**Kick-off: tote-picking robot for the rail spares depots**

The national rail operator is tendering a framework for its spare-parts depots. Staff there walk the aisles and climb steps for every part. It wants a self-driving warehouse robot that takes totes out of the racks, carries several at once to the packing benches and puts them back. We plan for 200 robots a year.

**Totes and racks (fixed)**
- Lidded totes 420 x 420 x 160 mm, up to 30 kg each. Five travel on board while a sixth is handled.
- Racks on both sides of the aisle, one tote deep. Totes rest on two ledges 360 mm apart, with 80 mm free beneath, and stand up to 50 mm behind the rack's face.
- Tote undersides lie from 400 to 3,300 mm above the floor.

**Building**
- Aisles 1,050 mm wide, turning places 1,950 mm across, pipes at 4,600 mm.
- Concrete floor with steps of up to 10 mm at the joints. The robot may have to start against one.
- Unheated halls, 0 to 40 °C, dusty.

**Performance**
- 1.3 m/s travelling, 0.4 m/s lifting, both fully loaded.
- Eight hours on a charge.
- 450 kg empty, for the depots' lifts.
- ISO 3691-4, as people share the aisles.
- Depot staff change a drive wheel or the battery with hand tools. The tender scores downtime.

**Money and means**
- Production cost of 28,000 euros a robot. The tender weighs price at half.
- 60,000 euros of tooling for the whole product.
- We are a sheet-metal and machining shop. Final assembly has two fitters to a robot, and no alignment jig taller than a person.

Please come back with a layout, the sums behind it and an honest list of what falls short.

# The design

**Six totes in a 1,050 mm aisle**

A tote in the rack has its centre 525 + 50 + 210 = 785 mm from the aisle's middle, so the robot must reach sideways, at any height up to 3.3 m, without turning its body. I put a lift carriage in front of a mast, a slewing fork on the carriage, and five shelves behind the mast.

A single column beside the totes would be simpler. But carriage, fork and tote weigh about 0.9 kN and would hang some 325 mm to its side, a standing 290 N m of roll before any side pick. Two columns with 596 mm between their inner faces share the load and let the 420 mm tote pass between them to the shelves.

The body is 1,740 x 948 mm over its safety edges. Both ends are arcs about the middle of the drive axle, so it turns within its own length.

**Reaching the shelf settles the stroke**

The slewing axis lies 400 mm ahead of the axle and the shelved tote 522 mm behind it. A drawn-in tote sits 18 mm ahead of the slewing axis, so the stroke is 922 + 18 = 940 mm. The rack needs only 803.

One slide with that stroke needs rails of about 1.1 m, whose half length would hit the rack as the fork slews. So there are two stages of 470 mm on 640 mm rails, and the fork sweeps a radius of about 404 mm. A second belt on the middle slide moves the top plate twice as far, from one motor.

The part that enters the rack is 60.5 mm high, from idler flange to grip pad, and 330 mm wide. With a full tote out, the inner stage's blocks take about 250 N m over 95 mm on two rails. With the weight itself, that makes 1.4 kN on each front block; size 15 guides are rated at some 8 kN.

- **Reach:** accelerating tote and plate at 2 m/s² takes about 160 N at the first belt. The 200 W motor with 20:1 gives 580 N.
- **Slew:** about 3 kg m² at 5 rad/s² takes 15 N m. 200 W through 50:1 and a 4:1 belt gives 100 N m. A full tote at full stroke puts about 360 N m on the crossed-roller bearing, 2 kN on its 178 mm raceway.

**Lifting 0.9 kN over 3.35 m**

A 25 mm screw 3.6 m long whirls at about 230 rpm, yet 0.4 m/s on a 25 mm lead needs 960. Toothed belts with steel cords have no such limit.

A motor for each belt would add a braked servo and a driver. For the cost aim, one 1 kW motor with a 30:1 reducer turns a keyed 30 mm cross shaft, which also keeps both sides level. It gives 1.53 kN at 0.5 m/s. Its 5 N m brake holds 5 x 30 / 0.056 = 2.7 kN.

**A mast that two fitters can true**

The columns are aluminium extrusions, 250 x 52 mm and 3,720 mm long. One die serves both sides, as the left column is the same profile turned end for end. Guide channel, belt chamber, cable chamber and screw ribs come with the profile.

Eight cam followers grip two hardened C45 tracks and four bear sideways on spring-steel strips. Track screws go into sliding T-slot nuts, so no row of 13 holes has to match. Eccentric collars set the play and shims of 0.5 to 2 mm at the feet set the gauge, without a tall jig. Over 20 K, aluminium outgrows steel by 0.85 mm on this length, so each side strip is screwed at its foot only. An acetal shoe behind each column's lip keeps the track rollers on their tracks.

**Keeping the drive wheels on an uneven floor**

Drive wheels and four castors fixed to a stiff frame would leave a driven wheel light in every dip. Springs would let a 4.1 m mast sway in a side pick. So the frame stands on three points.

Each drive wheel shares a steel rocker with a front castor. The pivot is 115 mm ahead of the axle and 537 mm behind the castor, so the wheel gets 537/652 = 82 % of the pivot's load. The rear castors share an aluminium beam that swings 1 degree on a trunnion. Laden, I estimate 2,890 N on the drive wheels and 3,030 N on the rear castors. The beam then sees 1,515 N x 0.304 m on 14,600 mm³, or 32 MPa.

With all six totes, 1 m/s² and 2 % rolling resistance take 42 N m a wheel. The 750 W gearmotors give 43 rated and 120 peak.

**People in the aisle**

Two safety scanners look out from opposite corners, and a switching edge runs round each end. The wheel brakes give 2 x 2 N m x 20 / 0.1 m = 800 N, or 1.15 m/s² with all six totes. From the 0.15 m/s creep speed that is about 10 mm of braking, or 19.6 with 65 ms of reaction time. The edge has 26 mm left after it switches, but only 20 at the sides, so that reaction has to be measured, and creep slowed if need be. Above creep speed the scanners guard it. The safety controller drops two contactors and every driver's torque.

**Shells and plates for a 60,000 euro tooling limit**

Injection moulds for shells this size would overrun the tooling money. Seven body shells and the fork housing are vacuum-formed in 3 mm ABS with 3 degrees of draft, then routed. Frame and shelves are mostly laser-cut steel, welded. Carriage and fork plates are 6061-T6 to save mass, with milled seats where guides and bearings need them. Gearmotors, guides, rolling bearings, castors, battery and electronics are bought, except for two small distribution boards of our own.

**Cables that follow the fork**

Fixed wiring climbs inside the columns and in a duct in each guard. Energy chains of 38 mm radius hang in the guards and serve the carriage. Under the platform a flat spiral takes up 95 degrees of slewing each way.

**Building and servicing it**

The frame is welded and coated, then gets its running gear and lift drive. The columns are fitted with their tracks lying down, then stood up. The carriage is built on a bench and lowered in from above, before head and belts. Electronics, battery, shells and shelves follow.

With a side shell off, a drive wheel's six screws are reached through a 64 mm port in the frame's spar. The battery slides out aft after skirt and charging block.

**Check against the brief**

- **Totes, 5 + 1 at 30 kg:** met, with 0.9 of 1.53 kN at the lift. The 3 mm shelf floors see 150 N x 171 mm on 683 mm³, or 38 of DC01's 140 MPa.
- **Rack gap, 80 x 360:** met on a level floor, 60.5 x 330. I estimate 7.5 mm of droop under a full tote; to be tested. That leaves 12 for tilt on floor steps, which has to be worked out.
- **Tote heights:** met at the top. The pads travel from 352 to 3,702 mm, but the limit switches act 40 mm before each end. That leaves only 8 mm under the lowest tote, and a drive wheel on a 10 mm step can lift the fork there by 15. So the lower switch must act lower.
- **Reach:** met, 940 mm against 803. The plate then ends 148 mm behind the tote; whether the racks leave that room has to be asked of the operator.
- **Aisle, turning place, height:** met, 948 of 1,050, 1,740 of 1,950 and 4,100 of 4,600 mm.
- **Speeds:** met, 1.5 m/s against 1.3 with the carriage down, and 0.5 m/s against 0.4 lifting.
- **Eight hours:** to be tested. 50.4 V x 52 Ah allows a mean of 328 W.
- **450 kg empty:** missed. The parts add up to about 517 kg. So 67 kg must come off before release, first from the 10 mm steel base plate and the steel shelves; how much they can lose has to be worked out, as a lighter base tips sooner.
- **10 mm step from rest:** missed. The rear castors together need 1,950 N, and at a friction of 0.6 the wheels pull 1,730. Even 8 mm needs 1,700, too close to call; 10 mm at creep speed is to be tested. So the controller has to back off from such a step and run at it: the pull lacks 220 N at most, over some 3 mm, so under 1 J, and at creep speed the laden robot carries 0.5 x 667 x 0.15² = 7.5 J.
- **0 to 40 °C and dust:** to be tested.
- **ISO 3691-4:** to be tested. The aisle leaves 51 mm a side where the standard wants 500 for people, so we must ask the operator how to zone it. Fully loaded, I expect it to lean onto a beam stop at about 8 degrees and tip at 11.5. That early lean comes from the three points and stays open: should the stability test fail it, the pivots must stand wider. With empty shelves and a full tote at the top, braking would lift the rear castors at about 1.8 m/s². The stop ramp therefore stays at 1.2, but the brakes alone would then give 1.5. So a height sensor on each column looks for the carriage, and the safety controller holds the robot to creep speed unless both see it, which they do up to a pad height of 520 mm. The centre of mass lies some 0.24 m behind the rockers' pivots, so 1.8 m/s² puts it 9.81 x 0.24 / 1.8 = 1.3 m up. With carriage, fork and tote, 92 of 547 kg, 3.2 m lower, it comes down to 0.77 m and the limit rises to about 3 m/s², twice what the brakes give. Lowering the carriage before each drive costs time between picks.
- **Wheel and battery changes:** to be tested with depot staff and timed for the downtime score; a wheel also needs a jack.
- **Two fitters, no tall jig:** to be tested. Collars and shims true the mast, but lowering the carriage in from above needs a hoist.
- **28,000 euros and the tooling limit:** not costed; parts, hours and tools have to be priced at 200 robots a year. The single lift motor, formed shells and shared column die serve them.

Two more weak spots: the nose has room only for 50 mm front castors, which take 820 of the 1,730 N at a 10 mm step, and large sheets need their edges brushed by hand.

Two changes due before release are not in the model yet: it still has the full 517 kg of parts, and the lower switch still acts at 392 mm.

design.py (build123d, millimetres) builds the pieces and their assembly, and ends with product, the parts list, where each made piece names the folder of its shop programs. Its other words: bodies: what moves as one, the first standing still; joins: how the copies of a body hold; joints: a tree, each at 0 in the pose drawn; stops: copies that meet at the end of a range; couples: gears, screws, belts and cables; rolls: how it runs on the floor; cables: drawn only; order: each copy with the way it comes from, and how far; show: about six seconds of the product at work; along: threaded on before the wire is fixed; carries: the load of its use; yearly: how many are made in a year; spec: the ratings, loads, sizes and flows of such a product; drives: what moves each axis; tools: tool points with their payload. Part 1 of 6:

FILE: design.py
"""Fork-lifting tote-picking robot: chassis, twin-column mast, five shelves, lift carriage, slewing telescopic fork.

x runs from the fork end to the rear, y to the far side. Pieces that stand once are drawn in the frame of their link.
"""
from functools import cache
from math import acos, atan2, cos, degrees, hypot, pi, radians, sin, sqrt, tan

from build123d import *


# ---------------------------------------------------------------- modelling helpers
UP, DOWN, RIGHT, LEFT, AFT, FORE = (0, 0, 1), (0, 0, -1), (0, 1, 0), (0, -1, 0), (1, 0, 0), (-1, 0, 0)
BOTH = (1, -1)
CUT, KEEP = Mode.SUBTRACT, Mode.INTERSECT
FOOTED = (Align.CENTER, Align.CENTER, Align.MIN)
PITCH = {3: 0.5, 4: 0.7, 5: 0.8, 6: 1, 8: 1.25, 10: 1.5, 12: 1.75}
CLEAR = {3: 3.4, 4: 4.5, 5: 5.5, 6: 6.6, 8: 9, 10: 11, 12: 13.5}
CAP_HEAD = {3: 5.5, 4: 7, 5: 8.5, 6: 10, 8: 13, 10: 16, 12: 18}
EDGE_BREAK = 0.3  # on the cut edges that a hand meets
DOWEL_FLOAT = 0.5  # the second dowel of a pair stands in a slot that points at the first, with so much room each way


def grid(xs, ys, zs):
    """All points of these coordinates; each is a number or several."""
    xs, ys, zs = (v if isinstance(v, (tuple, list, range)) else (v,) for v in (xs, ys, zs))
    return [(x, y, z) for x in xs for y in ys for z in zs]


def pm(value, about=0):
    return (about + value, about - value)


def polar(r, angle):
    return (r * cos(radians(angle)), r * sin(radians(angle)))


def ring(pcd, count, z, start=0):
    return [(*polar(pcd / 2, start + k * 360 / count), z) for k in range(count)]


def flipped(points):
    return [(x, -y, z) for x, y, z in points]


def paired(points):
    """The points of the right side, then those of the left."""
    return [*points, *flipped(points)]


def moved(points, way, length):
    return [tuple(p + w * length for p, w in zip(point, way)) for point in points]


def facing(point, way):
    """The place of a part whose z points that way; its x stays as near to aft as it can."""
    z = Vector(way).normalized()
    x = Vector(AFT if abs(z.X) < 0.9 else RIGHT)
    return Plane(origin=point, x_dir=x - z * x.dot(z), z_dir=z).location


def heads(points, way):
    """The places of screws that are driven that way."""
    return [facing(p, -Vector(way)) for p in points]


def paired_heads(points, way):
    return heads(points, way) + heads(flipped(points), flipped([way])[0])


def side_plane(y):
    """A plane across y on which a sketch reads (x, z)."""
    return Plane.XZ.offset(-y)


def block(x, y, z, mode=Mode.ADD):
    with Locations((sum(x) / 2, sum(y) / 2, sum(z) / 2)):
        Box(abs(x[1] - x[0]), abs(y[1] - y[0]), abs(z[1] - z[0]), mode=mode)


def rods(points, way, d, length, mode=Mode.ADD):
    with Locations(*[facing(p, way) for p in points]):
        Cylinder(d / 2, length, align=FOOTED, mode=mode)


def holes(points, way, d, depth):
    rods(points, way, d, depth, CUT)


def tapped(points, way, d, depth):
    """Blind tapped holes; the tap drill runs on for three pitches."""
    holes(points, way, d, depth)
    holes(points, way, d - PITCH[d], depth + 3 * PITCH[d])


def counterbored(points, way, d, depth):
    holes(points, way, CLEAR[d], depth)
    holes(points, way, CAP_HEAD[d] + 1, d + 0.5)


def countersunk(points, way, d, depth):
    holes(points, way, CLEAR[d], depth)
    with Locations(*[facing(p, way) for p in moved(points, way, -1)]):
        Cone(1.12 * d + 1, 0.12 * d, d + 1, align=FOOTED, mode=CUT)


def outline(points, plane=Plane.XY, inset=0):
    """A polygon on a plane, drawn in by inset; a corner (u, v, r) is rounded."""
    turn = 1 if sum(a[0] * b[1] - a[1] * b[0] for a, b in zip(points, [*points[1:], points[0]])) > 0 else -1
    points = list(points)[::turn]
    corners = []
    for a, b, c in zip([points[-1], *points], points, [*points[1:], points[0]]):
        u, v = (Vector(b[:2]) - Vector(a[:2])).normalized(), (Vector(c[:2]) - Vector(b[:2])).normalized()
        at = Vector(b[:2]) + Vector(-u.Y - v.Y, u.X + v.X) * (inset / (1 + u.dot(v)))
        r = b[2] - inset * (1 if u.cross(v).Z > 0 else -1) if len(b) > 2 else 0
        back = r * tan(acos(u.dot(v)) / 2)
        corners.append((at - u * back, at + (v - u).normalized() * (hypot(r, back) - r), at + v * back) if r > 0 else (at, None, at))
    edges = []
    for (start, middle, end), after in zip(corners, [*corners[1:], corners[0]]):
        edges += [Edge.make_three_point_arc(start, middle, end)] if middle is not None else []
        edges += [Edge.make_line(end, after[0])] if (after[0] - end).length > 1e-6 else []
    return plane * Face(Wire(edges))


def rect(u, v, r=0, plane=Plane.XY):
    return outline([(u[0], v[0], r), (u[1], v[0], r), (u[1], v[1], r), (u[0], v[1], r)], plane)


def mirrored(half):
    """An outline that is symmetric about its first axis, from the corners of one half."""
    return [*half, *[(p[0], -p[1], *p[2:]) for p in half[::-1]]]


def folded(points, t, plane, r=None):
    """The section of a bent sheet: points run along one face, the metal lies to their left, r is the inside radius."""
    r, near, far = r or t, [], []
    ways = [(Vector(b) - Vector(a)).normalized() for a, b in zip(points, points[1:])]
    for p, u, v in zip(points, [ways[0], *ways], [*ways, ways[-1]]):
        turn = u.cross(v).Z
        q = Vector(p) + Vector(-u.Y - v.Y, u.X + v.X) * (t / (1 + u.dot(v)))
        near.append((*p, r + t * (turn > 0)) if abs(turn) > 1e-9 else p)
        far.append((q.X, q.Y, r + t * (turn < 0)) if abs(turn) > 1e-9 else (q.X, q.Y))
    return outline(near + far[::-1], plane)


def turned(points):
    """The half section (radius, z) of a round piece, ready to revolve about z."""
    return outline(points, Plane.XZ)


def level(z):
    return Plane.XY.offset(z)


def across(x):
    """A plane across x on which a sketch reads (y, z)."""
    return Plane.YZ.offset(x)


def edges_at(shape, z):
    return [e for e in shape.edges() if abs(e.bounding_box().min.Z - z) < 0.01 and abs(e.bounding_box().max.Z - z) < 0.01]


def rims(shape, d):
    return [e for e in shape.edges().filter_by(GeomType.CIRCLE) if abs(2 * e.radius - d) < 0.01]


def slab(face, way, thickness, mode=Mode.ADD):
    extrude(face, thickness, dir=way, mode=mode)


def brushed(blank, t):
    """A sheet too large for the tumbler: its cut edges, but for holes and bend reliefs, are brushed on both faces before it is coated."""
    with BuildPart() as sheet:
        add(blank)
        cut = [e for face in sheet.faces() if 20 * t < face.area < t * face.outer_wire().length / 2 for e in face.edges()]
        chamfer([e for e in cut if cut.count(e) == 1 and not e.is_closed and abs(e.length - t) > 0.001], EDGE_BREAK)
    return sheet.part


def plan(radius, half, corner, z=0, inset=0):
    """The chassis' plan: two arcs about the axle's middle, straight sides and round corners."""
    radius, half, corner = radius - inset, half - inset, corner - inset
    hub = Vector(sqrt((radius - corner) ** 2 - (half - corner) ** 2), half - corner)
    a, b, c = hub.normalized() * radius, hub + (hub.normalized() + Vector(RIGHT)).normalized() * corner, Vector(hub.X, half)
    at = lambda p, i, j: Vector(i * p.X, j * p.Y, z)
    edges = []
    for i in BOTH:
        edges += [Edge.make_three_point_arc(at(c, i, -i), at(b, i, -i), at(a, i, -i)), Edge.make_three_point_arc(at(a, i, -i), (i * radius, 0, z), at(a, i, i)),
                  Edge.make_three_point_arc(at(a, i, i), at(b, i, i), at(c, i, i)), Edge.make_line(at(c, i, i), at(c, -i, i))]
    return Face(Wire(edges))


def drawn_in(profile, inset):
    """A flank (outward, z) that ends at a flat top, moved into the body by inset."""
    ways = [(Vector(b) - Vector(a)).normalized() for a, b in zip(profile, profile[1:])] + [Vector(FORE)]
    return [(p[0] - (u.Y + v.Y) * inset / (1 + u.dot(v)), p[1] + (u.X + v.X) * inset / (1 + u.dot(v))) for p, u, v in zip(profile, [ways[0], *ways], ways)]


def belt_section(r0, r1, distance, back):
    """A belt's back round pulleys at the origin and at x = distance."""  # its teeth are left off
    def hull(a, b):
        turn = degrees(acos((a - b) / distance))
        p, q = Vector(polar(a, turn)), Vector(polar(b, turn)) + Vector(distance, 0)
        return Wire([Edge.make_three_point_arc(p, (-a, 0), (p.X, -p.Y)), Edge.make_line((p.X, -p.Y), (q.X, -q.Y)),
                     Edge.make_three_point_arc((q.X, -q.Y), (distance + b, 0), q), Edge.make_line(q, p)])
    return Face(hull(r0 + back, r1 + back), [hull(r0, r1)])


def htd_gap(form, plane):
    """The gap for an HTD tooth, sunk below the plane's first axis: a round bottom that runs out into two rounded tips."""
    _, root, depth, tip = form
    half = [(root, -depth, root), (root, 0, tip), (root + tip, 0), (root + tip, 1)]
    return outline([*half, *[(-p[0], *p[1:]) for p in half[::-1]]], plane)


def tooth_gaps(tip, teeth, form, z):
    """Cuts the gaps of an HTD pulley."""
    one = htd_gap(form, Plane((tip / 2, 0, z[0]), LEFT, UP))
    slab([one.rotate(Axis.Z, k * 360 / teeth) for k in range(teeth)], UP, z[1] - z[0], CUT)


# ---------------------------------------------------------------- sizes: shells
BODY_R, BODY_HALF, CORNER_R = 840, 450, 100  # both ends are arcs about the middle of the axle
BODY = (BODY_R, BODY_HALF, CORNER_R)
CORNER = (sqrt((BODY_R - CORNER_R) ** 2 - (BODY_HALF - CORNER_R) ** 2), BODY_HALF - CORNER_R)
SHELL, DRAFT, SKIN = 3, 3, 1.5  # formed ABS and its draft; steel covers
LEAN = tan(radians(DRAFT))
HEM_Z, BELLY, BASE_T = 25, 30, 10
FLOOR = BELLY + BASE_T  # top of the base plate
BAND_Z, BAND_STEP, RIM_Z, LEDGE_Z, PAD_Z, TOP_Z = 60, 10, 112, 85, 128, 440
NOSE_FLANK = [(30 * LEAN, FLOOR - 30), (-20 * LEAN, BAND_Z), (-BAND_STEP, BAND_Z + 8), (-11.5, 92), (-26, RIM_Z)]  # (outward, z)
WELL, WELL_WINDOW, LEDGE = (700, 275, 50), (672, 238, 25), (530, 345)
PAD_R, FRONT_SEAM, REAR_SEAM = 86, -127, 443
CHEEK_Y, CHEEK_FOOT, CHEEK_TOP, LINER_END, LINER_GAP = 318, -125, 40, 145, 0.5  # side shell and liner are screwed on each by itself, with a seam between them
ARCH_R, ARCH_Y, ARCH_NOTCH = 106, 284, 58
LINER_SCREWS = grid(122, CHEEK_Y - SHELL, (110, 195)) + grid(60, CHEEK_Y - SHELL, (265, 395))
SLOT_Z = (160, 224)  # the rear scanner looks out between skirt and rear shell
RECESS, RECESS_T, ROOF_T = (668, 345), 2, 4  # how far the slot's wall stands aft and out; its sheet and its roof's
REAR_FLANK = [(-8, SLOT_Z[1] - 15), (-8 - (TOP_Z - SLOT_Z[1] + 15) * LEAN, TOP_Z)]
SKIRT_STEP, SKIRT_STEP_Z = 7.5, BAND_Z + 7
SKIRT_FLANK = [*NOSE_FLANK[:2], (-SKIRT_STEP, SKIRT_STEP_Z), (-SKIRT_STEP - (SLOT_Z[0] - SKIRT_STEP_Z) * LEAN, SLOT_Z[0])]
SKIRT_Y = BODY_HALF - SKIRT_STEP + SKIRT_STEP_Z * LEAN  # where its flank would meet the floor
SKIRT_RIM, HATCH = 22, (770, 200)
VENT_X, VENT_Z, VENT_W, VENT_SAW = range(474, 518, 11), (335, 370), 5, 100  # sawn slots, which run out beyond these heights
COVER_HALF = 261
COVER = [(-150, FLOOR + 5), (-112, FLOOR + 5), (-108, 106), (77, 226), (124, TOP_Z - SKIN), (440, TOP_Z - SKIN)]  # (x, z) of its underside
HOOD_X, HOOD_HALF, HOOD_Z = -60, 68, 181
COVER_SLOT = ((20, 95), 105, 10)  # one each side of the hood: from and to along the slope, y, width
PANEL_X, PANEL_HALF = 400, 268
LIGHT_ARC = (6, 19)  # degrees from the nose
# A safety edge stands proud of the shell at the ends and sides. It switches after 4; from the creep speed of 0.15 m/s the laden robot stops in 19.6 more
BUMPER_X, BUMPER_Z, BUMPER_OUT = 446, (20, 50), (30, 24)
BUMPER_HEM = BUMPER_Z[1] + 1  # the shells end above it
EDGE_INSET, EDGE_RAIL, EDGE_LIP = 14, (4, 20), (3, 2)  # the base plate stands back for the edge's steel rail; the rubber's lips hook behind it
PANEL_HOLE = 22.5
BUTTONS = grid((565, 615, 665), -356, TOP_Z + 2)
NOSE_BRIDGE_TOP, COLLAR_D, PAD_PLAY = 123.5, 60, 1.5  # stop button and scanner stand on steel, and look through the shell's pads
SCANNER_SIZE, SCANNER_EYE, SCAN_Z = 60, 33, (163, 170)  # its side, its beam over its base, and the beams of nose and tail over the floor
SCANNER_STUDS, STUD_LENGTH, STUD_SEAT = ring(36, 3, 0), 35, 8  # each scanner is levelled on three studs, between two nuts each
SCANNER_OUT, SCANNER_TURN = 32, 135  # the nose scanner faces its corner
SCANNER_LEAD = 12  # the hole for its cable
NOSE_STOP = (-CORNER[0], -CORNER[1], NOSE_BRIDGE_TOP)
NOSE_SCANNER = (polar(SCANNER_OUT, SCANNER_TURN)[0] - CORNER[0], polar(SCANNER_OUT, SCANNER_TURN)[1] + CORNER[1], SCAN_Z[0] - SCANNER_EYE)
REAR_SCANNER = (RECESS[0] + 4, -380, SCAN_Z[1] + SCANNER_EYE)  # it hangs from the slot's roof, diagonally opposite
SCANNERS = [Pos(NOSE_SCANNER) * Rot(0, 0, SCANNER_TURN), facing(REAR_SCANNER, DOWN)]
RELEASE_BUTTON = (480, 120 * LEAN - SKIRT_Y, 120)
EDGE_Z = BELLY + BASE_T / 2
NOSE_SCREWS, SIDE_SCREWS = grid((-418, -168), BODY_HALF, EDGE_Z), grid((-100, 430), BODY_HALF, EDGE_Z)
SKIRT_SCREW_Z, SKIRT_POST = 88, 18
SKIRT_SCREWS = grid((530, 630), SKIRT_Y - (SKIRT_SCREW_Z - 5) * LEAN, SKIRT_SCREW_Z)
EDGE_FACE = EDGE_INSET - EDGE_RAIL[0]
EDGE_SCREWS = [*[((520, side * (BODY_HALF - EDGE_FACE), EDGE_Z), (0, -side, 0)) for side in BOTH],
               *[((*polar(BODY_R - EDGE_FACE, turn), EDGE_Z), (*polar(-1, turn), 0)) for turn in range(-26, 27, 13)]]  # the rear rail's: where, and which way
DECK_SCREWS = paired(grid((-590, -365), 254, FLOOR + 5))
COVER_SCREWS = paired(grid(-136, 250, FLOOR + 5 + SKIN))
PANEL_SCREWS = paired(grid(420, 220, TOP_Z + SKIN))
LEDGE_SCREWS = paired(grid(-140, 294, LEDGE_Z))

# ---------------------------------------------------------------- sizes: frame and running gear
SPAR_Y, SPAR_T = 412, 8
SPAR = [(-540, 0), (660, 0), (660, 40), (645, 58, 10), (460, 58, 20), (400, 110, 20), (-86, 110, 10), (-120, 46, 10), (-460, 46), (-540, 20)]  # deepest past the wheel's opening and the mast's foot
WHEEL_PORT, SHAFT_PORT = 64, 40  # the wheel's screws and the lift shaft come out sideways through these
WHEEL_OPENING = (92, 262, 406)
PLATE_WINDOWS = [((320, 500), pm(100)), ((530, 700), pm(100))]
WHEEL_D, WHEEL_W, TRACK = 200, 45, 750
AXLE_Z = WHEEL_D / 2
# Each rocker is a bogie: it carries a drive wheel behind its pivot and a front castor ahead of it, and gives the wheel 82 % of the pivot's load, whatever the floor does.
# The rear castors sit on a beam that swings about x. The frame so stands on three points, and on an uneven floor too 44 % of its laden weight is on the drive wheels
ROCKER_Y, ROCKER_T, ROCKER_SWING = 340, 20, 1.5  # a sill of 10 under any wheel, or a change of slope of 3 %
PIVOT_X, PIVOT_Z, PIN_D, JOURNAL_D, PIN_FILLET = -115, 61, 20, 16, 0.6
BLOCK_T, BLOCK_Y = 20, ROCKER_T / 2 + 2.2
BLOCK_X, BLOCK_H, BLOCK_BORES = (-53, 15), 38, (-43, -22)  # from the pin; both screws stand ahead of it, clear of the wheel
ROCKER_NOSE, ROCKER_SLOT = -600, (-200, 26)  # the arm dips into a slot of the base plate: its end and width
FIXTURE_HOLES = [(-70, 0, 80), (-400, 0, PIVOT_Z)]  # the rocker is screwed down through these for boring
LEAD_IN = 0.8
DRIVE_PILOT, DRIVE_PCD, WHEEL_PCD, DRIVE_FLANGE, DRIVE_NOSE, DRIVE_SPIGOT = 90, 105, 45, 12, 22.5, 4  # a wheel is free after 4 outward, and lifts out
BLOCK_SCREWS = paired(grid([PIVOT_X + x for x in BLOCK_BORES], pm(BLOCK_Y + BLOCK_T / 2, ROCKER_Y), FLOOR + BLOCK_H - 8.5))
REAR_X, REAR_Y = 622, 304
CASTORS, REAR_CASTORS = grid(-CORNER[0], pm(CORNER[1]), 0), grid(REAR_X, pm(REAR_Y), 0)
CASTOR_H, CASTOR_WHEEL, CASTOR_TRAIL, CASTOR_HOLE, CASTOR_BOLTS = 72, 50, 18, 104, grid(pm(28), pm(31), 0)  # all that fits under the nose; each bears 300 N
REAR_H, REAR_WHEEL, REAR_TRAIL, REAR_HOLE, REAR_PLATE_T = 148, 125, 35, 210, 4  # each bears 1,500 N, laden
STEM_D, STEM_LENGTH, STEM_SCREW_Z = 22, 35, REAR_H + 18  # a rear castor's solid stem has a cross thread M8
CASTOR_BEAM_T, CASTOR_BEAM_H, CASTOR_BEAM_HALF, CASTOR_BEAM_SWING = 40, 65, REAR_Y + 22, 1  # a sill of 10 under one rear castor, or a dip of 12 under one drive wheel
CASTOR_BEAM_RELIEF, CASTOR_BEAM_END = (250, REAR_H + 11), (278, REAR_H + 36)  # (y, z): it is cut away below for the battery, and at each end above for its stop
STEM_SCREWS = grid(REAR_X + CASTOR_BEAM_T / 2, pm(REAR_Y), STEM_SCREW_Z)
TRUNNION_Z, TRUNNION_D, TRUNNION_BAR, TRUNNION_FILLET, TRUNNION_FLOAT = 186, 30, 40, 2, 0.5
BUSH_SEAT, BUSH_LENGTH, BUSH_FLANGE, BUSH_WALL = 34, 16, 42, 2  # flanged wrapped bush, ISO 3547
TRUNNION_X, TRUNNION_LENGTH = REAR_X - CASTOR_BEAM_T / 2 - BUSH_WALL - TRUNNION_FLOAT / 2, CASTOR_BEAM_T + 2 * BUSH_WALL + TRUNNION_FLOAT  # its shoulder and its journal
TRUNNION_WASHER = (44, 13.5, 4)  # ISO 7094 M12
BRIDGE_X, BRIDGE_TUBE, WELD_LAND, WELD_PLAY = REAR_X - 60, (40, 60, 3), 5, 0.2
SEAT_X, SEAT_HALF, SEAT_T = (-37, 104), 40, 12  # from the front castor's axis
SEAT_SCREWS = grid((62, 90), ROCKER_Y - CORNER[1], 0)
DROOP_BUFFER, BUMP_BUFFER = (89, 26, FLOOR), (32, 0, CASTOR_H + SEAT_T)  # one under the seat and one on it end the rocker's swing
NOSE_BRIDGE_X, NOSE_BRIDGE_T = (-46, 40), 6
STAY = [(102, FLOOR), (140, FLOOR), (140, 210, 10), (80, 245, 10), (80, 408, 8), (42, 408, 8), (42, 235, 20), (102, 150, 20)]  # it stands behind a cheek liner, clear of gearmotor and energy chain
STAY_T, STAY_FOOT = 4, 32
STAY_SCREWS = grid((111, 131), CHEEK_Y + 22, FLOOR + STAY_T)
RECESS_FLOOR, RECESS_ROOF = 156, SLOT_Z[1] - ROOF_T  # their undersides
EYE_X, EYE_Z = -25, 90  # floor camera
EYE_FEET, EYE_SCREWS = grid(EYE_X + 50, pm(14), FLOOR + 3), grid(EYE_X + 23, pm(12), EYE_Z + 32)
BATTERY_X, BATTERY_HALF, BATTERY_H = (305, 715), 190, 100  # it slides out to the rear, over the safety edge, once skirt and charging block are off
RUNNER_Y, RUNNER_W, RUNNER_H, RUNNER_END = 120, 20, 12, 746
BATTERY_Z = FLOOR + RUNNER_H
BATTERY_SCREWS = paired(grid(732, RUNNER_Y, BATTERY_Z + 6))
CHARGE_SCREWS, CHARGE_PADS, PAD_D = paired(grid(795, 62, FLOOR + 6)), grid(BODY_R, pm(22), 82), 22
RESISTOR_SCREWS = paired(grid(105, 90, FLOOR + 3))
TRAY_X, TRAY_HALF, TRAY_Z, TRAY_T, LEG_END = (335, 720), 245, 265, 4, 500  # the legs end ahead of the rear castors
TRAY_KNEE, TRAY_LIP = (206, 600), 27  # from there a gusset runs up and aft, over the castor bridge, into a lip
TRAY_SCREWS = paired(grid((360, 482), TRAY_HALF + 20, FLOOR + TRAY_T))
POSTS = paired(grid((470, 695), 220, TRAY_Z))
ISOLATOR, ISOLATOR_SIZE, KNOB_D, KNOB_HOLE = (660, 392, SLOT_Z[1]), (60, 70), 38, 42  # it stands on the slot's roof
ISOLATOR_SCREWS = grid(pm(22), 0, 0)
DRIVERS, CONTROLLER = grid(415, (-170, -120, -70), TRAY_Z), (410, 70, TRAY_Z)
DRIVER_EARS, CONTROLLER_EARS, SMALL_DRIVER_EARS = grid(pm(66), 0, 3), grid(0, pm(92), 3), grid(pm(56), 0, 3)
RAIL_X, RAIL_HALF, RAIL_SCREWS = 570, 215, grid(570, pm(190), TRAY_Z + 1)  # EN 60715 top-hat rail, 35 x 7.5
MODULES = {"contactor A": (160, 45, 90), "contactor B": (112, 45, 90), "precharge": (75, 22, 90), "fuses": (25, 72, 90),
           "converter": (-46, 64, 110), "safety": (-109, 56, 105), "speed": (-151, 24, 105), "radio": (-186, 40, 100)}  # y, width, height
POWER_BOARD, POWER_BOARD_AT, FORK_BOARD, BOARD_LIFT = (70, 140), (675, 0, TRAY_Z), (100, 70), 8
POWER_PLUGS = {"supply": (-22, -45), "controller": (-22, -20), "safety": (-22, 2), "drivers": (-22, 24), "radio": (-22, 46),
               "carriage": (22, -45), "link": (22, -15), "right light": (22, 15), "left light": (22, 45)}
FORK_PLUGS = {"trunk": (-36, 0), "home": (-18, 24), "driver": (0, 0), "camera": (36, 0)}
BATTERY_PLUG = ((BATTERY_X[1], BATTERY_X[1] + 26), (140, 180), (100, 150))

# ---------------------------------------------------------------- sizes: mast
COLUMN_X, COLUMN_Y, COLUMN_Z = (190, 440), (298, 350), (200, 3920)
COLUMN_WALL = 5
CHANNEL_LIP = (COLUMN_X[0] + 10, COLUMN_Y[0] + 4)  # tip and back of the lip at the guide channel's front
TRACK_X, TRACK_W, TRACK_Y = 238, 16, (299, 319)
PORTS = [(313, 337), (428, 337), (379, 310)]  # screw ports of the extrusion
RIB_X = (335, 423)  # tapped ribs of the inner face
TRACK_Z, TRACK_LENGTH = 2055, 3710
TRACK_SCREWS = grid(TRACK_X, TRACK_Y[0], range(260, 3900, 300))
# The track's screws go into nuts that slide in the extrusion, so no row of holes has to match over the mast's height
T_SLOT, T_SLOT_WALL = (6, 6, 11, 5), 3.5  # DIN 650, size 6: width and depth of the neck, then of the chamber
T_NUT = (5.6, 4, 10, 4)  # DIN 508, M5 x 6: width and height of the neck, then of the square foot
# The side rollers' hardened strip lies under two lips, over a web of the column; it is screwed at its foot only, so the column can grow past it
SIDE_TRACK_X, SIDE_TRACK_Z, SIDE_TRACK_W, SIDE_TRACK_T = 298, sum(COLUMN_Z) / 2, 18, 1.5
SIDE_TRACK_SCREW = (295, COLUMN_Y[0], COLUMN_Z[0] + 12)  # beside that web
SIDE_SLOT = (0.5, 1.5, 1, 2)  # play round the strip; a lip's reach over it, its thickness and its root
FOOT_T, FOOT_TOP, CHEEK_PLATE_Y, CHEEK_PLATE_TOP = 12, 432, (286, 296), 192
TAIL_X, TAIL_ROOT = (510, 660), 70  # each bearing plate runs on aft as a tail, whose top is level between these
RECESS_SCREWS = paired(grid((TAIL_X[0] + 15, TAIL_X[1] - 12), sum(CHEEK_PLATE_Y) / 2, SLOT_Z[1]))
FOOT_SHIM = 1  # chosen from 0.5 to 2 to set the columns' gauge and plumb
FOOT_Y = COLUMN_Y[1] + FOOT_SHIM
FOOT_BOLTS = grid((341, 399), FOOT_Y + FOOT_T, range(240, 410, 55))
NUT_PLATE_SCREW = (370, COLUMN_Y[1], 322)  # keeps the nut plate in place until the bolts are in
FOOT_DOWELS = grid((240, 289), FOOT_Y + FOOT_T, 400)
GUSSET_X, GUSSET_T = (200, 430), 10
SHOULDER_SCREWS, SHOULDER_WAY = grid(GUSSET_X, 392, TOP_Z - (392 - CHEEK_Y) * LEAN), (0, -LEAN, -1)
LIFT_X, LIFT_Z, IDLER_Z, LIFT_BELT_Y, SHAFT_D = 232, 118, 4020, 320, 30
HTD_8M, HTD_5M = (8, 2.7, 3.6, 0.9), (5, 1.6, 2.2, 0.6)  # the tooth gaps of ISO 13050 H8M and H5M: pitch, bottom radius, depth and tip radius
LIFT_TEETH, LIFT_TIP, LIFT_BELT_W, BACK_8M = 44, 110.6, 30, 2.2  # HTD 8M
KEYS = [(0, 80), (LIFT_BELT_Y - 4, 36), (4 - LIFT_BELT_Y, 36)]  # (y, length), DIN 6885 8 x 7
FLANGE_UNIT = (141.5, 83, 116.5, 13)  # FYTB 30 TF: length, width, bolt centres, flange
BEARING_BOLTS = grid(pm(FLANGE_UNIT[2] / 2, LIFT_X), CHEEK_PLATE_Y[0] - FLANGE_UNIT[3], LIFT_Z)
GEARBOX_SCREWS = grid(pm(45, LIFT_X), pm(63), FLOOR + 12)
BUFFER_D, BUFFER_H, BUFFER_AT = 20, 20, (172, 291)
LIMIT_LEAD, LIMIT_GAP = 40, 14  # both lift limits switch this far before the buffers are met; the upper one stands so far behind their tips
LOW_SENSOR = (RIB_X[0] - 25, -COLUMN_Y[0], CHEEK_PLATE_TOP + BUFFER_H + LIMIT_LEAD)  # it looks forward at the left side plate's rear edge
HEIGHT_SENSOR = (LOW_SENSOR[0], COLUMN_Y[0], 380)  # one on each column sees a side plate's rear edge while the carriage is down; only then may the robot drive faster than creep speed
HIGH_SENSOR = (283, -287, COLUMN_Z[1] - BUFFER_H + LIMIT_GAP)
HEAD_X, HEAD_TOP, BEAM_T, HEAD_SLOT = 153, 4100, 8, (272, 20)
BEAM_TOP = COLUMN_Z[1] + BEAM_T
BEAM_SCREWS, BEAM_LEAD = [(x, y, BEAM_TOP) for x, y in PORTS], (352, -324, BEAM_TOP)
HEAD_SCREWS = grid(COLUMN_X[1], (-240, 0, 240), COLUMN_Z[1] + BEAM_T / 2)
YOKE_Y, YOKE_T, YOKE_TOP = 285, 20, 4070
YOKE_SCREWS = paired(grid(pm(24, LIFT_X), YOKE_Y, COLUMN_Z[1]))
IDLER_BEARING, IDLER_WEB = (25, 47, 12), 4
IDLER_STACK = IDLER_BEARING[2] + IDLER_WEB / 2
AXLE_SHOULDER = LIFT_BELT_Y - IDLER_STACK
GUARD_X, GUARD_Z, GUARD_FOOT = (84, 225), (TOP_Z + 1, 2150), (400, 580, 695)
GUARD_SCREWS = grid(212, COLUMN_Y[1] + SKIN, range(545, 2150, 390)) + grid(385, COLUMN_Y[1] + SKIN, (465, 560))
GUARD_HOLE = 4.8  # ISO 273 coarse for M4, as the row is long
NOTCH = (GUARD_X[0] + 2, COLUMN_Y[1] + 1)  # where the mast comes through the side shell
CAP_X, CAP_Y, CAP_H, CAP_RELIEF = (GUARD_X[0] - 5, 145, 443), (CHEEK_Y, 364), 70, (228, 395, 8)
CAP_SCREWS = grid((212, 412), CAP_Y[1], GUARD_Z[1] + CAP_H / 2)
TIE_X, TIE_Z, TIE_PLATE, TIE_WALL = RIB_X[1], 2450, 12, 3  # behind and below the middle slide as it reaches under the fourth shelf
TIE_SCREWS = grid(TIE_X, COLUMN_Y[0] - TIE_PLATE, pm(36, TIE_Z))
ARM_X, ARM_Z, ARM_TUBE, ANTENNA_X = (228, 765), 1195, (25, 40, 3), 745
ARM_SCREWS = grid((250, 405), -COLUMN_Y[1] - ARM_TUBE[2], ARM_Z)
ARM_LEAD = (365, -COLUMN_Y[1], ARM_Z)
MAST_STOP = (345, -COLUMN_Y[1], 1138)
CHAIN_R, CHAIN_Y, CHAIN_TOP, CHAIN_LOW, CHAIN_END = 38, 329, 2040, 690, 185  # its radius is 8.4 times its thickest cable, and 10.9 times the Ethernet; its end is on the carriage
CHAIN_X = pm(-CHAIN_R, GUARD_X[0] + SKIN + 6 + CHAIN_R)
DUCT_X, DUCT_DEPTH, DUCT_FLANGE, DUCT_T = (98, 132), 8, 10, 1  # the risers lie in it, between the chain's strands
DUCT_LENGTH, DUCT_FOOT = 575, 345  # three lengths are butted in each guard
DUCT_Z = [(DUCT_FOOT + k * DUCT_LENGTH, DUCT_FOOT + (k + 1) * DUCT_LENGTH) for k in range(3)]
FIXED_PLUG, MOVING_PLUG = ((88, 130), (322, COLUMN_Y[1]), (2085, 2121)), ((150, 172), (295, 341), (232, 272))  # the chain's cables plug in at both ends
FIXED_PLUG_SCREWS = grid(sum(FIXED_PLUG[0]) / 2, COLUMN_Y[1] + SKIN, pm(10, sum(FIXED_PLUG[2]) / 2))
CHAIN_ANCHOR = grid(GUARD_X[0], CHAIN_Y + 11, (CHAIN_TOP + 12, CHAIN_TOP + 26))

# ---------------------------------------------------------------- sizes: shelves, from the top of their floor
SHELVES = (640, 1280, 1920, 2640, 3280)
SHELF_T, SHELF_X, SHELF_Y = 3, (157, 182, 295, 320, 505, 775), (136, 178, 269)
SHELF_WALL = (65, 112)
SHELF_SCREWS = grid(RIB_X, COLUMN_Y[0] - SHELF_T, (34, 54))
SHELF_SENSOR = (358, COLUMN_Y[0], 40)
TOTE, TOTE_X, TOTE_POCKET = (420, 420, 160), 522, (124, 136, 24)
TONGUE_X, TONGUE_Y = (420, 633), 124  # between the fork's ears the ledge reaches further under the tote
TOTE_PLAY = 12
LIP_X, LIP_Y, LIP_H = TOTE_X - TOTE[0] / 2 - TOTE_PLAY + 1, (146, 170), 13  # holds the tote when the robot brakes
TOTE_GUIDE_Y, TOTE_GUIDE = TOTE[1] / 2 + TOTE_PLAY, (390, 12, 14, 36)  # length, upright, flare and foot

# ---------------------------------------------------------------- sizes: carriage, from its underside
CARRIAGE_Z, LIFT_RANGE = 1000, (-858, 2492)
CARRIAGE = Pos(0, 0, CARRIAGE_Z)
PLATE_T, ARM_Y, SIDE_Y = 15, 265, 280
SIDE_PLATE = [(70, 70, 6), (292, 70), (292, 408), (135, 408, 10), (70, 275, 20)]
ARM = [(-575, 0), (-25, 0, 30), (45, 70, 30), (150, 70, 6), (150, 180, 6), (-12, 180, 20), (-73, 70, 30), (-575, 70)]
# diameter, width, thread, stud, collar and its length, to the sizes of KRE 26 and KRE 19; each collar is 0.5 eccentric and sets the play
TRACK_ROLLER, SIDE_ROLLER, ROLLER_WASHER = (26, 12, 10, 23, 13, 10), (19, 11, 8, 20, 11, 9), 2.5
ROLLER_D, SIDE_ROLLER_D, ROLLER_PLAY = TRACK_ROLLER[0], SIDE_ROLLER[0], 0.3
# the fork's weight always presses the lower front and upper rear rollers on the track; those opposite have the play
ROLLERS = [(TRACK_X + side * ((TRACK_W + ROLLER_D) / 2 + (0.02 if side == loaded else ROLLER_PLAY)), SIDE_Y + PLATE_T, z) for side in BOTH for z, loaded in ((98, -1), (380, 1))]
SIDE_ROLLERS = grid(SIDE_PLATE[1][0], COLUMN_Y[0] - SIDE_ROLLER_D / 2 - ROLLER_PLAY, (135, 343))
NUT_WINDOW = (10, 22, 24)  # for a side roller's nut: web, length and height
SIDE_WASHER = (16, 8.4, 1.6)  # ISO 7089 M8; it carries the nut over the collar's bore
# The side rollers only push inward: a guide shoe on each side plate hooks behind the channel's lip, and keeps that plate's rollers on their track
SHOE_W, SHOE_T, SHOE_Z = 30, 20, (210, 270)  # acetal bar
SHOE_HOOK, SHOE_PLAY = 4.5, 2  # how far its toe reaches behind the lip, and how far it runs clear of the lip's tip and back
SHOE_TOE, SHOE_STEM = CHANNEL_LIP[0] - SHOE_HOOK, (CHANNEL_LIP[0] + SHOE_PLAY, CHANNEL_LIP[0] - SHOE_HOOK + SHOE_W)
SHOE_SCREWS = grid(SHOE_STEM[0] + 12, SIDE_Y + PLATE_T + SHOE_T, pm(18, sum(SHOE_Z) / 2))
ARM_BOLTS = grid((90, 132), ARM_Y, (90, 125, 160))
ARM_DOWELS = grid(111, ARM_Y + 3, (82, 168))
PLATFORM_X, PLATFORM_Z, NOSE_CHAMFER = (-603, -125), 10, 28
PLATFORM_TOP = PLATFORM_Z + PLATE_T
PLATFORM_BOLTS = grid(range(-545, -150, 128), SIDE_Y, PLATFORM_Z + PLATE_T / 2)
APRON_SCREWS = grid(PLATFORM_X[0] - 2, pm(200), PLATFORM_Z + PLATE_T / 2)
BELT_FACE = LIFT_X - LIFT_TIP / 2  # toothed face of the front strand
LUG_X, LUG_Z = (BELT_FACE - BACK_8M - 20, BELT_FACE - BACK_8M), (285, 405)
LUG_BOLTS = grid(sum(LUG_X) / 2, SIDE_Y, (315, 345, 375))
LUG_SCREWS = grid(LUG_X[0], pm(18.5, LIFT_BELT_Y), (301, 333, 357, 389))
CHAIN_SCREWS = grid(CHAIN_X[1], SIDE_Y + PLATE_T + 3, pm(18, CHAIN_END - 10))
MOVING_PLUG_SCREWS = grid(sum(MOVING_PLUG[0]) / 2, SIDE_Y, pm(12, sum(MOVING_PLUG[2]) / 2))
GAP_SENSORS = [(15, ARM_Y - 4, 168), (92, SIDE_Y - 25, 250)]  # they look across, ahead of the shelves: one at the middle slide, the other at a tote
SLEW_X, SLEW_RANGE, SLEW_RING, SLEW_PCD = -400, 95, (115, 178, 240, 28), (139, 217)  # crossed-roller ring with mounting holes
SLEW_Z, FORK_Z = PLATFORM_TOP - 2, 92
SLEW_TEETH, SLEW_TIP, SLEW_BELT_Z, SLEW_CENTRES = (96, 24), (243.1, 59.7), (69, 89), 199  # belt 920-8M-20
SLEW_FACE, MINI_LENGTH, MINI_BOLTS = 52, 190, grid(pm(21), pm(14), 0)  # face of the 60 mm right-angle gearmotors
SADDLE_SCREWS = grid(pm(57, SLEW_X + SLEW_CENTRES), pm(24), PLATFORM_TOP + 4)
STOP_R, STOP_POST, STOP_PAD = 165, (20, 45), 28
STOP_TURN = 180 - SLEW_RANGE - 1 - degrees((STOP_POST[0] + STOP_PAD) / 2 / STOP_R)
SLEW_STOPS = paired([(SLEW_X + polar(STOP_R, STOP_TURN)[0], polar(STOP_R, STOP_TURN)[1], PLATFORM_TOP)])
SLEW_SENSOR = (SLEW_X - STOP_R, 0, FORK_Z - STOP_POST[1] - 3)
SLEW_DRIVER = (-205, -190, PLATFORM_TOP)
PAN, PAN_SCREWS = (280, 128, 150, 23), grid(pm(110, SLEW_X), pm(141), PLATFORM_Z - SKIN)  # length, half width, half over its flanges and depth
LOOP_R, LOOP_TURN, LOOP_Z = (105, 50), 450, -1  # the fork's cables lie in the pan as a flat spiral, 600 long, which winds and unwinds as it slews
LOOP_CLIP, CLIP_HOLE = (SLEW_X + 100, -LOOP_R[0], PLATFORM_Z), (0, 20, -1.5)

# ---------------------------------------------------------------- sizes: fork, from the slewing axis and the underside of its base
FORK = Pos(SLEW_X, 0, CARRIAGE_Z + FORK_Z)
HOUSING = mirrored([(-362, 137, 14), (-234, 297, 14), (256, 297, 14), (256, 149, 12), (350, 145, 12)])
RIDGE = [(-222, 268, 8), (195, 268, 40), (260, 284, 7), (260, 303, 8), (-222, 303, 8)]
HOUSING_Z, HOUSING_SLOT = (-2, 104, 150), (-314, 108)
FORK_BASE_T, STROKE = 10, 470
SLIDE_X, GUIDE_Y, GUIDE_H, GUIDE_X = (-300, 340), 42, 24, (208, 303)  # profile guides, size 15; 8 of rail is left past the blocks at both ends of the stroke
RAIL_W, BLOCK_W, GUIDE_SEAT = 15, 34, 1  # rails and blocks lie on milled seats, against the inner shoulder
PEDESTAL_H, MIDDLE_HALF, MIDDLE_T, TOP_T = 38, 67, 15, 8
PEDESTAL_X, PEDESTAL_Y, PEDESTAL_SHOULDER, CABLE_NOTCH = (-64, 336), (21.5, 59.5), 2, (20, 8)
PEDESTAL_DOWELS, DOWEL_SEAT, DOWEL_SLOT_DEPTH = grid((110, 255), GUIDE_Y, 0), 7, 14  # they stand in blind holes of the base
MIDDLE_Z = FORK_BASE_T + PEDESTAL_H + GUIDE_H - GUIDE_SEAT
TOP_PLATE_Z = MIDDLE_Z + MIDDLE_T + GUIDE_H - 2 * GUIDE_SEAT
TOP_PLATE = mirrored([(-308, 128, 8), (-235, 128, 8), (-218, 165, 10), (-145, 165, 10), (-135, 112, 8), (108, 112, 8), (118, 165, 10), (190, 165, 10), (200, 112, 8), (340, 112, 20)])
GRIP_PAD, GRIP_PADS = (56, 44, 2, 6), grid((-182, 154), pm(137), TOP_PLATE_Z + TOP_T)  # rubber on the four ears
RAIL_HOLES = range(SLIDE_X[0] + 20, SLIDE_X[1], 60)
BLOCK_HOLES = grid(pm(13), pm(13), 0)
GUIDE_SCREWS = [(x + u, y + v, 0) for x in GUIDE_X for y in pm(GUIDE_Y) for u, v, _ in BLOCK_HOLES]
REACH_TEETH, REACH_TIP, REACH_BELT_W, BACK_5M, REACH_Y = 24, 37, 15, 1.7, 87  # HTD 5M
FIRST_X, FIRST_Z, SECOND_X, SECOND_Z = (-265, 315), 44, (-282, 318), MIDDLE_Z + MIDDLE_T / 2
CLEVIS, CLEVIS_GAP, CLEVIS_FLOOR, CLEVIS_TRAVEL = (44, 40, 46), 20, 9, 4  # holds the first belt's idler on both sides, and slides to tension it
CLEVIS_AT, CLEVIS_HOLES = (FIRST_X[1], -REACH_Y, FORK_BASE_T), grid(pm(13), pm(15), 0)
CARRIER_X, CARRIER_SLOTS, CARRIER_T, CARRIER_TRAVEL = (-10, 72), (42, 60), 10, 3  # from the pin; the second belt's tensioners

CARRIER_SCREWS = grid([x + way * u for x, way in zip(SECOND_X, BOTH) for u in CARRIER_SLOTS], MIDDLE_HALF + CARRIER_T, SECOND_Z)
REACH_FACE = -116
CLAMP, CLAMP_HOLES = (40, 32, 6), grid(pm(12.5), pm(11.5), 0)
CLAMP_X, ANCHOR_X = -215, 275
PLATE_SHIM_T, COUPLING, COUPLING_HOLES = 8, (7, 6, 11, 2.7), grid(pm(7), 0, 0)  # the second belt's block stays 1.3 under the top plate; two DIN 923 screws (shoulder, its length, head, its height) couple them
DOG_X = (-290, -270)
DOG_SCREWS = grid(sum(DOG_X) / 2, pm(9), MIDDLE_Z + MIDDLE_T)
PLATE_STOP, PLATE_BUFFER, PLATE_DOG_X = (20, 34, 20), (15, 10), -150  # the top plate's own dog and its two stops
PLATE_STOP_X, PLATE_STOP_HOLES = PLATE_DOG_X - PLATE_STOP[0] - PLATE_BUFFER[1], grid(0, pm(11), 0)
END_STOP_T = 6  # the second stop is screwed to the middle slide's end once the top plate is on
END_STOP_SCREWS = grid(SLIDE_X[1] + END_STOP_T, pm(10), SECOND_Z)
ANGLE_T = 6
ANGLE_FEET = grid(pm(9), -26, ANGLE_T)
ANGLES = [Pos(DOG_X[0] - BUFFER_H, 0, FORK_BASE_T) * Rot(0, 0, -90), Pos(DOG_X[1] + STROKE + BUFFER_H, 0, FORK_BASE_T) * Rot(0, 0, 90)]
REACH_FEET = grid(pm(32, FIRST_X[0]), REACH_FACE + 23, FORK_BASE_T + 4)
FORK_POSTS = paired(grid((-150, 200), 215, FORK_BASE_T))
FINGERS, FINGER_T = paired([(-308, 113, TOP_PLATE_Z + TOP_T)]), 4
FINGER_SCREWS = grid(20, pm(7), FINGER_T)
CAMERA_X, CAMERA_SCREWS = 318, grid(pm(12, 318), 0, 0)
ANCHOR_SCREWS = grid(pm(7, ANCHOR_X), REACH_Y, 0)
REACH_DRIVER, FORK_BOARD_AT, HOME_SENSOR = (50, -200, FORK_BASE_T), (30, 195, FORK_BASE_T), (DOG_X[0] + 10, 20.5, FORK_BASE_T)
HOME_SCREWS = grid(pm(8, HOME_SENSOR[0]), HOME_SENSOR[1] + 25, FORK_BASE_T + 16)
TOTE_SENSOR = (225, -185, HOUSING_Z[1])  # it looks up just behind a tote that is fully home, at any slewing angle
FORK_SWITCH = (-205, 148, HOUSING_Z[1])  # it sees a steel target under an ear of the top plate while that is home
TARGET_SIDE, TARGET_R, TARGET_T, TARGET_SUNK = 20, 4, 3, 2.5
HOME_TARGET = (*FORK_SWITCH[:2], TOP_PLATE_Z + TARGET_SUNK - TARGET_T)


def board_holes(size, z=0):
    return grid(pm(size[0] / 2 - 5), pm(size[1] / 2 - 5), z)


def about(origins, points):
    """The same pattern of points about each origin."""
    return [tuple(a + b for a, b in zip(origin, point)) for origin in origins for point in points]


def placed(locations, points):
    return [tuple((at * Pos(p)).position) for at in locations for p in points]


# ---------------------------------------------------------------- shells: each is its outer form less the form tool
def hollow(sections, radius):
    with BuildPart() as room:
        loft(sections, ruled=True)
        fillet(edges_at(room.part, sections[0].center().Z), radius)
    return room.part


@cache
def nose_form(inset):
    flank = drawn_in(NOSE_FLANK, inset)
    with BuildPart() as form:
        loft([plan(*BODY, z, -u) for u, z in flank], ruled=True)
        for k, r in ((1, 6), (3, 10), (4, 10)):
            fillet(edges_at(form.part, flank[k][1]), r - inset)
        rim, well, ledge = RIM_Z - inset, FLOOR + SHELL - inset, LEDGE_Z - inset
        add(hollow([plan(*WELL, z, -inset - (z - FLOOR) * LEAN) for z in (well, PAD_Z)], 2.5 + inset), mode=CUT)
        add(hollow([outline(mirrored([(-LEDGE[0], LEDGE[1], 30), (LEDGE[0], LEDGE[1], 30)]), level(z), -inset - (z - LEDGE_Z) * LEAN) for z in (ledge, PAD_Z)], 4 + inset), mode=CUT)
        inside = [e for e in form.edges() if abs(e.center().Y) < LEDGE[1] + 10 and hypot(e.center().X, e.center().Y) < WELL[0] + 12]
        fillet([e for e in inside if e.bounding_box().max.Z > rim - 0.1 or e.center().Z > ledge - 0.1 and abs(e.center().Y) < WELL[1] + 8 and abs(e.center().X) < 10], 6 - inset)
        with Locations(*paired([(-CORNER[0], CORNER[1], 0)])):
            add(pad_form(inset))
    return form.part


@cache
def pad_form(inset):
    with BuildPart() as form:
        revolve(turned([(0, BELLY), (PAD_R - 3 + (PAD_Z - BELLY) * LEAN - inset, BELLY), (PAD_R - 3 - inset, PAD_Z - inset, 10 - inset), (0, PAD_Z - inset)]), Axis.Z)
    return form.part


def well_window():
    return plan(*WELL_WINDOW, BELLY)


def hem_notch():
    """The nose shell is cut away over the safety edge."""
    return (plan(*BODY, HEM_Z, -12) - plan(*BODY, HEM_Z, EDGE_INSET)) & rect((-2 * BODY_R, 2 - BUMPER_X), pm(BODY_R), 0, level(HEM_Z))


def scanner_window(k, z):
    return Pos(0, 0, z - SCANNERS[k].position.Z) * SCANNERS[k] * rect(pm(SCANNER_SIZE / 2 + PAD_PLAY), pm(SCANNER_SIZE / 2 + PAD_PLAY), 5 + PAD_PLAY)


def light_leads():
    (u0, z0), (u1, z1) = NOSE_FLANK[3:]
    return paired([(*polar(BODY_R + (u0 + u1) / 2, 180 - LIGHT_ARC[1] + 1.5), (z0 + z1) / 2)])


@cache
def make_front_shell():
    with BuildPart() as shell:
        add(nose_form(0))
        add(nose_form(SHELL), mode=CUT)
        block((-BODY_R - 10, FRONT_SEAM - 1), pm(BODY_HALF + 10), (HEM_Z, PAD_Z + 1), KEEP)
        slab(well_window(), UP, 20, CUT)
        slab(hem_notch(), UP, BUMPER_HEM - HEM_Z, CUT)
        holes([(*NOSE_STOP[:2], PAD_Z)], DOWN, COLLAR_D + 2 * PAD_PLAY, SHELL)
        slab(scanner_window(0, PAD_Z), DOWN, SHELL + 1, CUT)
        holes(moved(light_leads(), UP, 8), DOWN, 6, 20)
        holes([(x, y, FLOOR + SHELL) for x, y, _ in DECK_SCREWS + COVER_SCREWS], DOWN, CLEAR[5], SHELL)
        holes(LEDGE_SCREWS, DOWN, CLEAR[5], SHELL)
        holes(moved(NOSE_SCREWS, RIGHT, 1), LEFT, CLEAR[5], 5)
        holes(flipped(moved(NOSE_SCREWS, RIGHT, 1)), RIGHT, CLEAR[5], 5)
    return shell.part


def cheek_x(z):
    return CHEEK_FOOT + (CHEEK_TOP - CHEEK_FOOT) * (z - RIM_Z) / (TOP_Z - RIM_Z)


def cheek_outline(end):
    return [(cheek_x(-20), -20), (end, -20), (end, TOP_Z), (CHEEK_TOP, TOP_Z, 28)]


@cache
def side_form(inset):
    flank = BODY_HALF - BAND_STEP
    with BuildPart() as form:
        loft([outline(cheek_outline(REAR_SEAM + 40), side_plane(y), inset + (y - CHEEK_Y) * LEAN) for y in (CHEEK_Y - 15, flank - inset)], ruled=True)
        fillet([e for e in form.faces().sort_by(Axis.Y)[-1].edges() if e.center().Z > 0 and e.center().X < REAR_SEAM], 14 - inset)
        band = [(CHEEK_Y - 12, -10), (BODY_HALF, -10), (BODY_HALF, BAND_Z, 6), (flank - 2 * BAND_STEP, BAND_Z + 24), (CHEEK_Y - 12, BAND_Z + 24)]
        slab(outline(band, across(FRONT_SEAM - 10 + inset), inset), AFT, REAR_SEAM - FRONT_SEAM + 35 - 2 * inset)
    return form.part


@cache
def make_right_side_shell():
    with BuildPart() as shell:
        add(side_form(0))
        add(side_form(SHELL), mode=CUT)
        block((FRONT_SEAM, REAR_SEAM), (CHEEK_Y + LINER_GAP, BODY_HALF + 1), (HEM_Z, TOP_Z + 1), KEEP)
        slab(rect((NOTCH[0], REAR_SEAM + 20), pm(10, TOP_Z - SHELL), 10, side_plane(NOTCH[1])), LEFT, NOTCH[1] - CHEEK_Y, CUT)
        holes(SIDE_SCREWS, LEFT, CLEAR[5], SHELL)
        holes(moved(SHOULDER_SCREWS, SHOULDER_WAY, -1), SHOULDER_WAY, CLEAR[5], 6)
    return shell.part


def other_hand(part):
    with BuildPart() as copy:
        add(part)
        mirror(about=Plane.XZ, mode=Mode.REPLACE)
    return copy.part


@cache
def make_left_side_shell():
    return other_hand(make_right_side_shell())


@cache
def liner_form(inset):
    face = CHEEK_Y - SHELL + inset
    with BuildPart() as form:
        block((FRONT_SEAM - 30 + inset, LINER_END + 30 - inset), (face, CHEEK_Y + 12), (-30 + inset, TOP_Z + 30 - inset))
        arch = [(0, -SHELL - 5), (ARCH_R + 2, -SHELL - 5), (ARCH_R - 8, CHEEK_Y - SHELL - ARCH_Y, 10), (0, CHEEK_Y - SHELL - ARCH_Y)]
        half = outline([(-r, z, *rest) for r, z, *rest in arch[2:0:-1]] + arch[1:3], Plane.XZ, inset) & rect((0, 2 * ARCH_R), (-20, 60), 0, Plane.XZ)
        revolve((facing((0, CHEEK_Y - SHELL, AXLE_Z), LEFT) * half).faces(), Axis((0, 0, AXLE_Z), LEFT))
    return form.part


def arch_notch():
    return outline([(-ARCH_NOTCH, 0), (ARCH_NOTCH, 0), (ARCH_NOTCH, AXLE_Z + ARCH_NOTCH, ARCH_NOTCH), (-ARCH_NOTCH, AXLE_Z + ARCH_NOTCH, ARCH_NOTCH)], side_plane(ARCH_Y - 1))


def block_notch():
    return rect((FRONT_SEAM - 20, PIVOT_X + BLOCK_X[1] + 3), (0, FLOOR + BLOCK_H + 3), 6, side_plane(ARCH_Y - 1))


@cache
def make_right_cheek_liner():
    with BuildPart() as liner:
        add(liner_form(0))
        add(liner_form(SHELL), mode=CUT)
        block((FRONT_SEAM, LINER_END), (ARCH_Y - 1, CHEEK_Y), (FLOOR + 1, TOP_Z + 1), KEEP)
        slab(outline(cheek_outline(LINER_END + 20), side_plane(ARCH_Y - 1)), RIGHT, 40, KEEP)
        slab(arch_notch(), RIGHT, 6, CUT)
        slab(block_notch(), RIGHT, 40, CUT)
        holes(LINER_SCREWS, RIGHT, CLEAR[4], SHELL)
    return liner.part


@cache
def make_left_cheek_liner():
    return other_hand(make_right_cheek_liner())


@cache
def drum_form(flank, edge, inset):
    """The rounded tail of the chassis, between two heights."""
    flank = drawn_in(flank, inset)
    with BuildPart() as form:
        loft([plan(*BODY, z, -u) for u, z in flank], ruled=True)
        for _, z in flank[1:-2] + flank[-1:]:
            fillet(edges_at(form.part, z), edge - inset)
    return form.part


def rear_form(inset):
    return drum_form(tuple(REAR_FLANK), 14, inset)


def skirt_form(inset):
    return drum_form(tuple(SKIRT_FLANK), 6, inset)


def hatch_window():
    return rect((REAR_SEAM - 40, HATCH[0]), pm(HATCH[1]), 20, level(TOP_Z - SHELL))


def vent_path(side):
    """The saw's middle (y, z) at both ends of a vent."""
    step, hem = REAR_FLANK[0]
    return [Vector(side * (BODY_HALF + step - (z - hem) * LEAN + VENT_SAW / 2 - SHELL - 1), z) for z in VENT_Z]


@cache
def make_rear_shell():
    with BuildPart() as shell:
        add(rear_form(0))
        add(rear_form(SHELL), mode=CUT)
        block((REAR_SEAM + 1, BODY_R), pm(BODY_HALF), (SLOT_Z[1], TOP_Z + 1), KEEP)
        slab(hatch_window(), UP, SHELL, CUT)
        holes([(x, y, TOP_Z) for x, y, _ in POSTS], DOWN, CLEAR[5], SHELL)
        holes(moved(BUTTONS, DOWN, 2), DOWN, PANEL_HOLE, SHELL)
        holes([(*ISOLATOR[:2], TOP_Z)], DOWN, KNOB_HOLE, SHELL)
        with BuildSketch(*[across(x) for x in VENT_X]):
            for low, high in map(vent_path, BOTH):
                SlotCenterPoint((low + high) / 2, high, VENT_SAW)
        extrude(amount=VENT_W, mode=CUT)
    return shell.part


def skirt_window():
    return plan(*BODY, SLOT_Z[0] - SHELL - 1, SKIRT_RIM)


@cache
def make_rear_skirt():
    with BuildPart() as skirt:
        add(skirt_form(0))
        add(skirt_form(SHELL), mode=CUT)
        block((REAR_SEAM + 1, BODY_R + 10), pm(BODY_HALF + 10), (BUMPER_HEM, SLOT_Z[0] + 1), KEEP)
        slab(skirt_window(), UP, SHELL + 1, CUT)
        holes(CHARGE_PADS, FORE, PAD_D + 3, 18)
        holes(SKIRT_SCREWS, LEFT, CLEAR[5], 5)
        holes(flipped(SKIRT_SCREWS), RIGHT, CLEAR[5], 5)
        holes(moved([RELEASE_BUTTON], LEFT, 2), RIGHT, PANEL_HOLE, 7)
    return skirt.part


# ---------------------------------------------------------------- the rear slot's lining: floor, wall and roof are welded into one box, which hangs by its roof on the bearing plates' tails
def recess_sheet(z, t, inset, inner):
    """A sheet round the tail, from the side shells aft; inner is half of its inner edge."""
    slab(plan(*BODY, z, inset), UP, t)
    block((REAR_SEAM - RECESS_T, BODY_R), pm(BODY_HALF), (z, z + t), KEEP)
    slab(outline(mirrored([(0, inner[0][1]), *inner]), level(z)), UP, t, CUT)


@cache
def make_slot_floor():
    with BuildPart() as floor:
        recess_sheet(RECESS_FLOOR, RECESS_T, SKIRT_RIM + PAD_PLAY, [(RECESS[0] - 5, RECESS[1] - 5, 4)])
        slab(scanner_window(1, RECESS_FLOOR), UP, RECESS_T, CUT)
    return floor.part
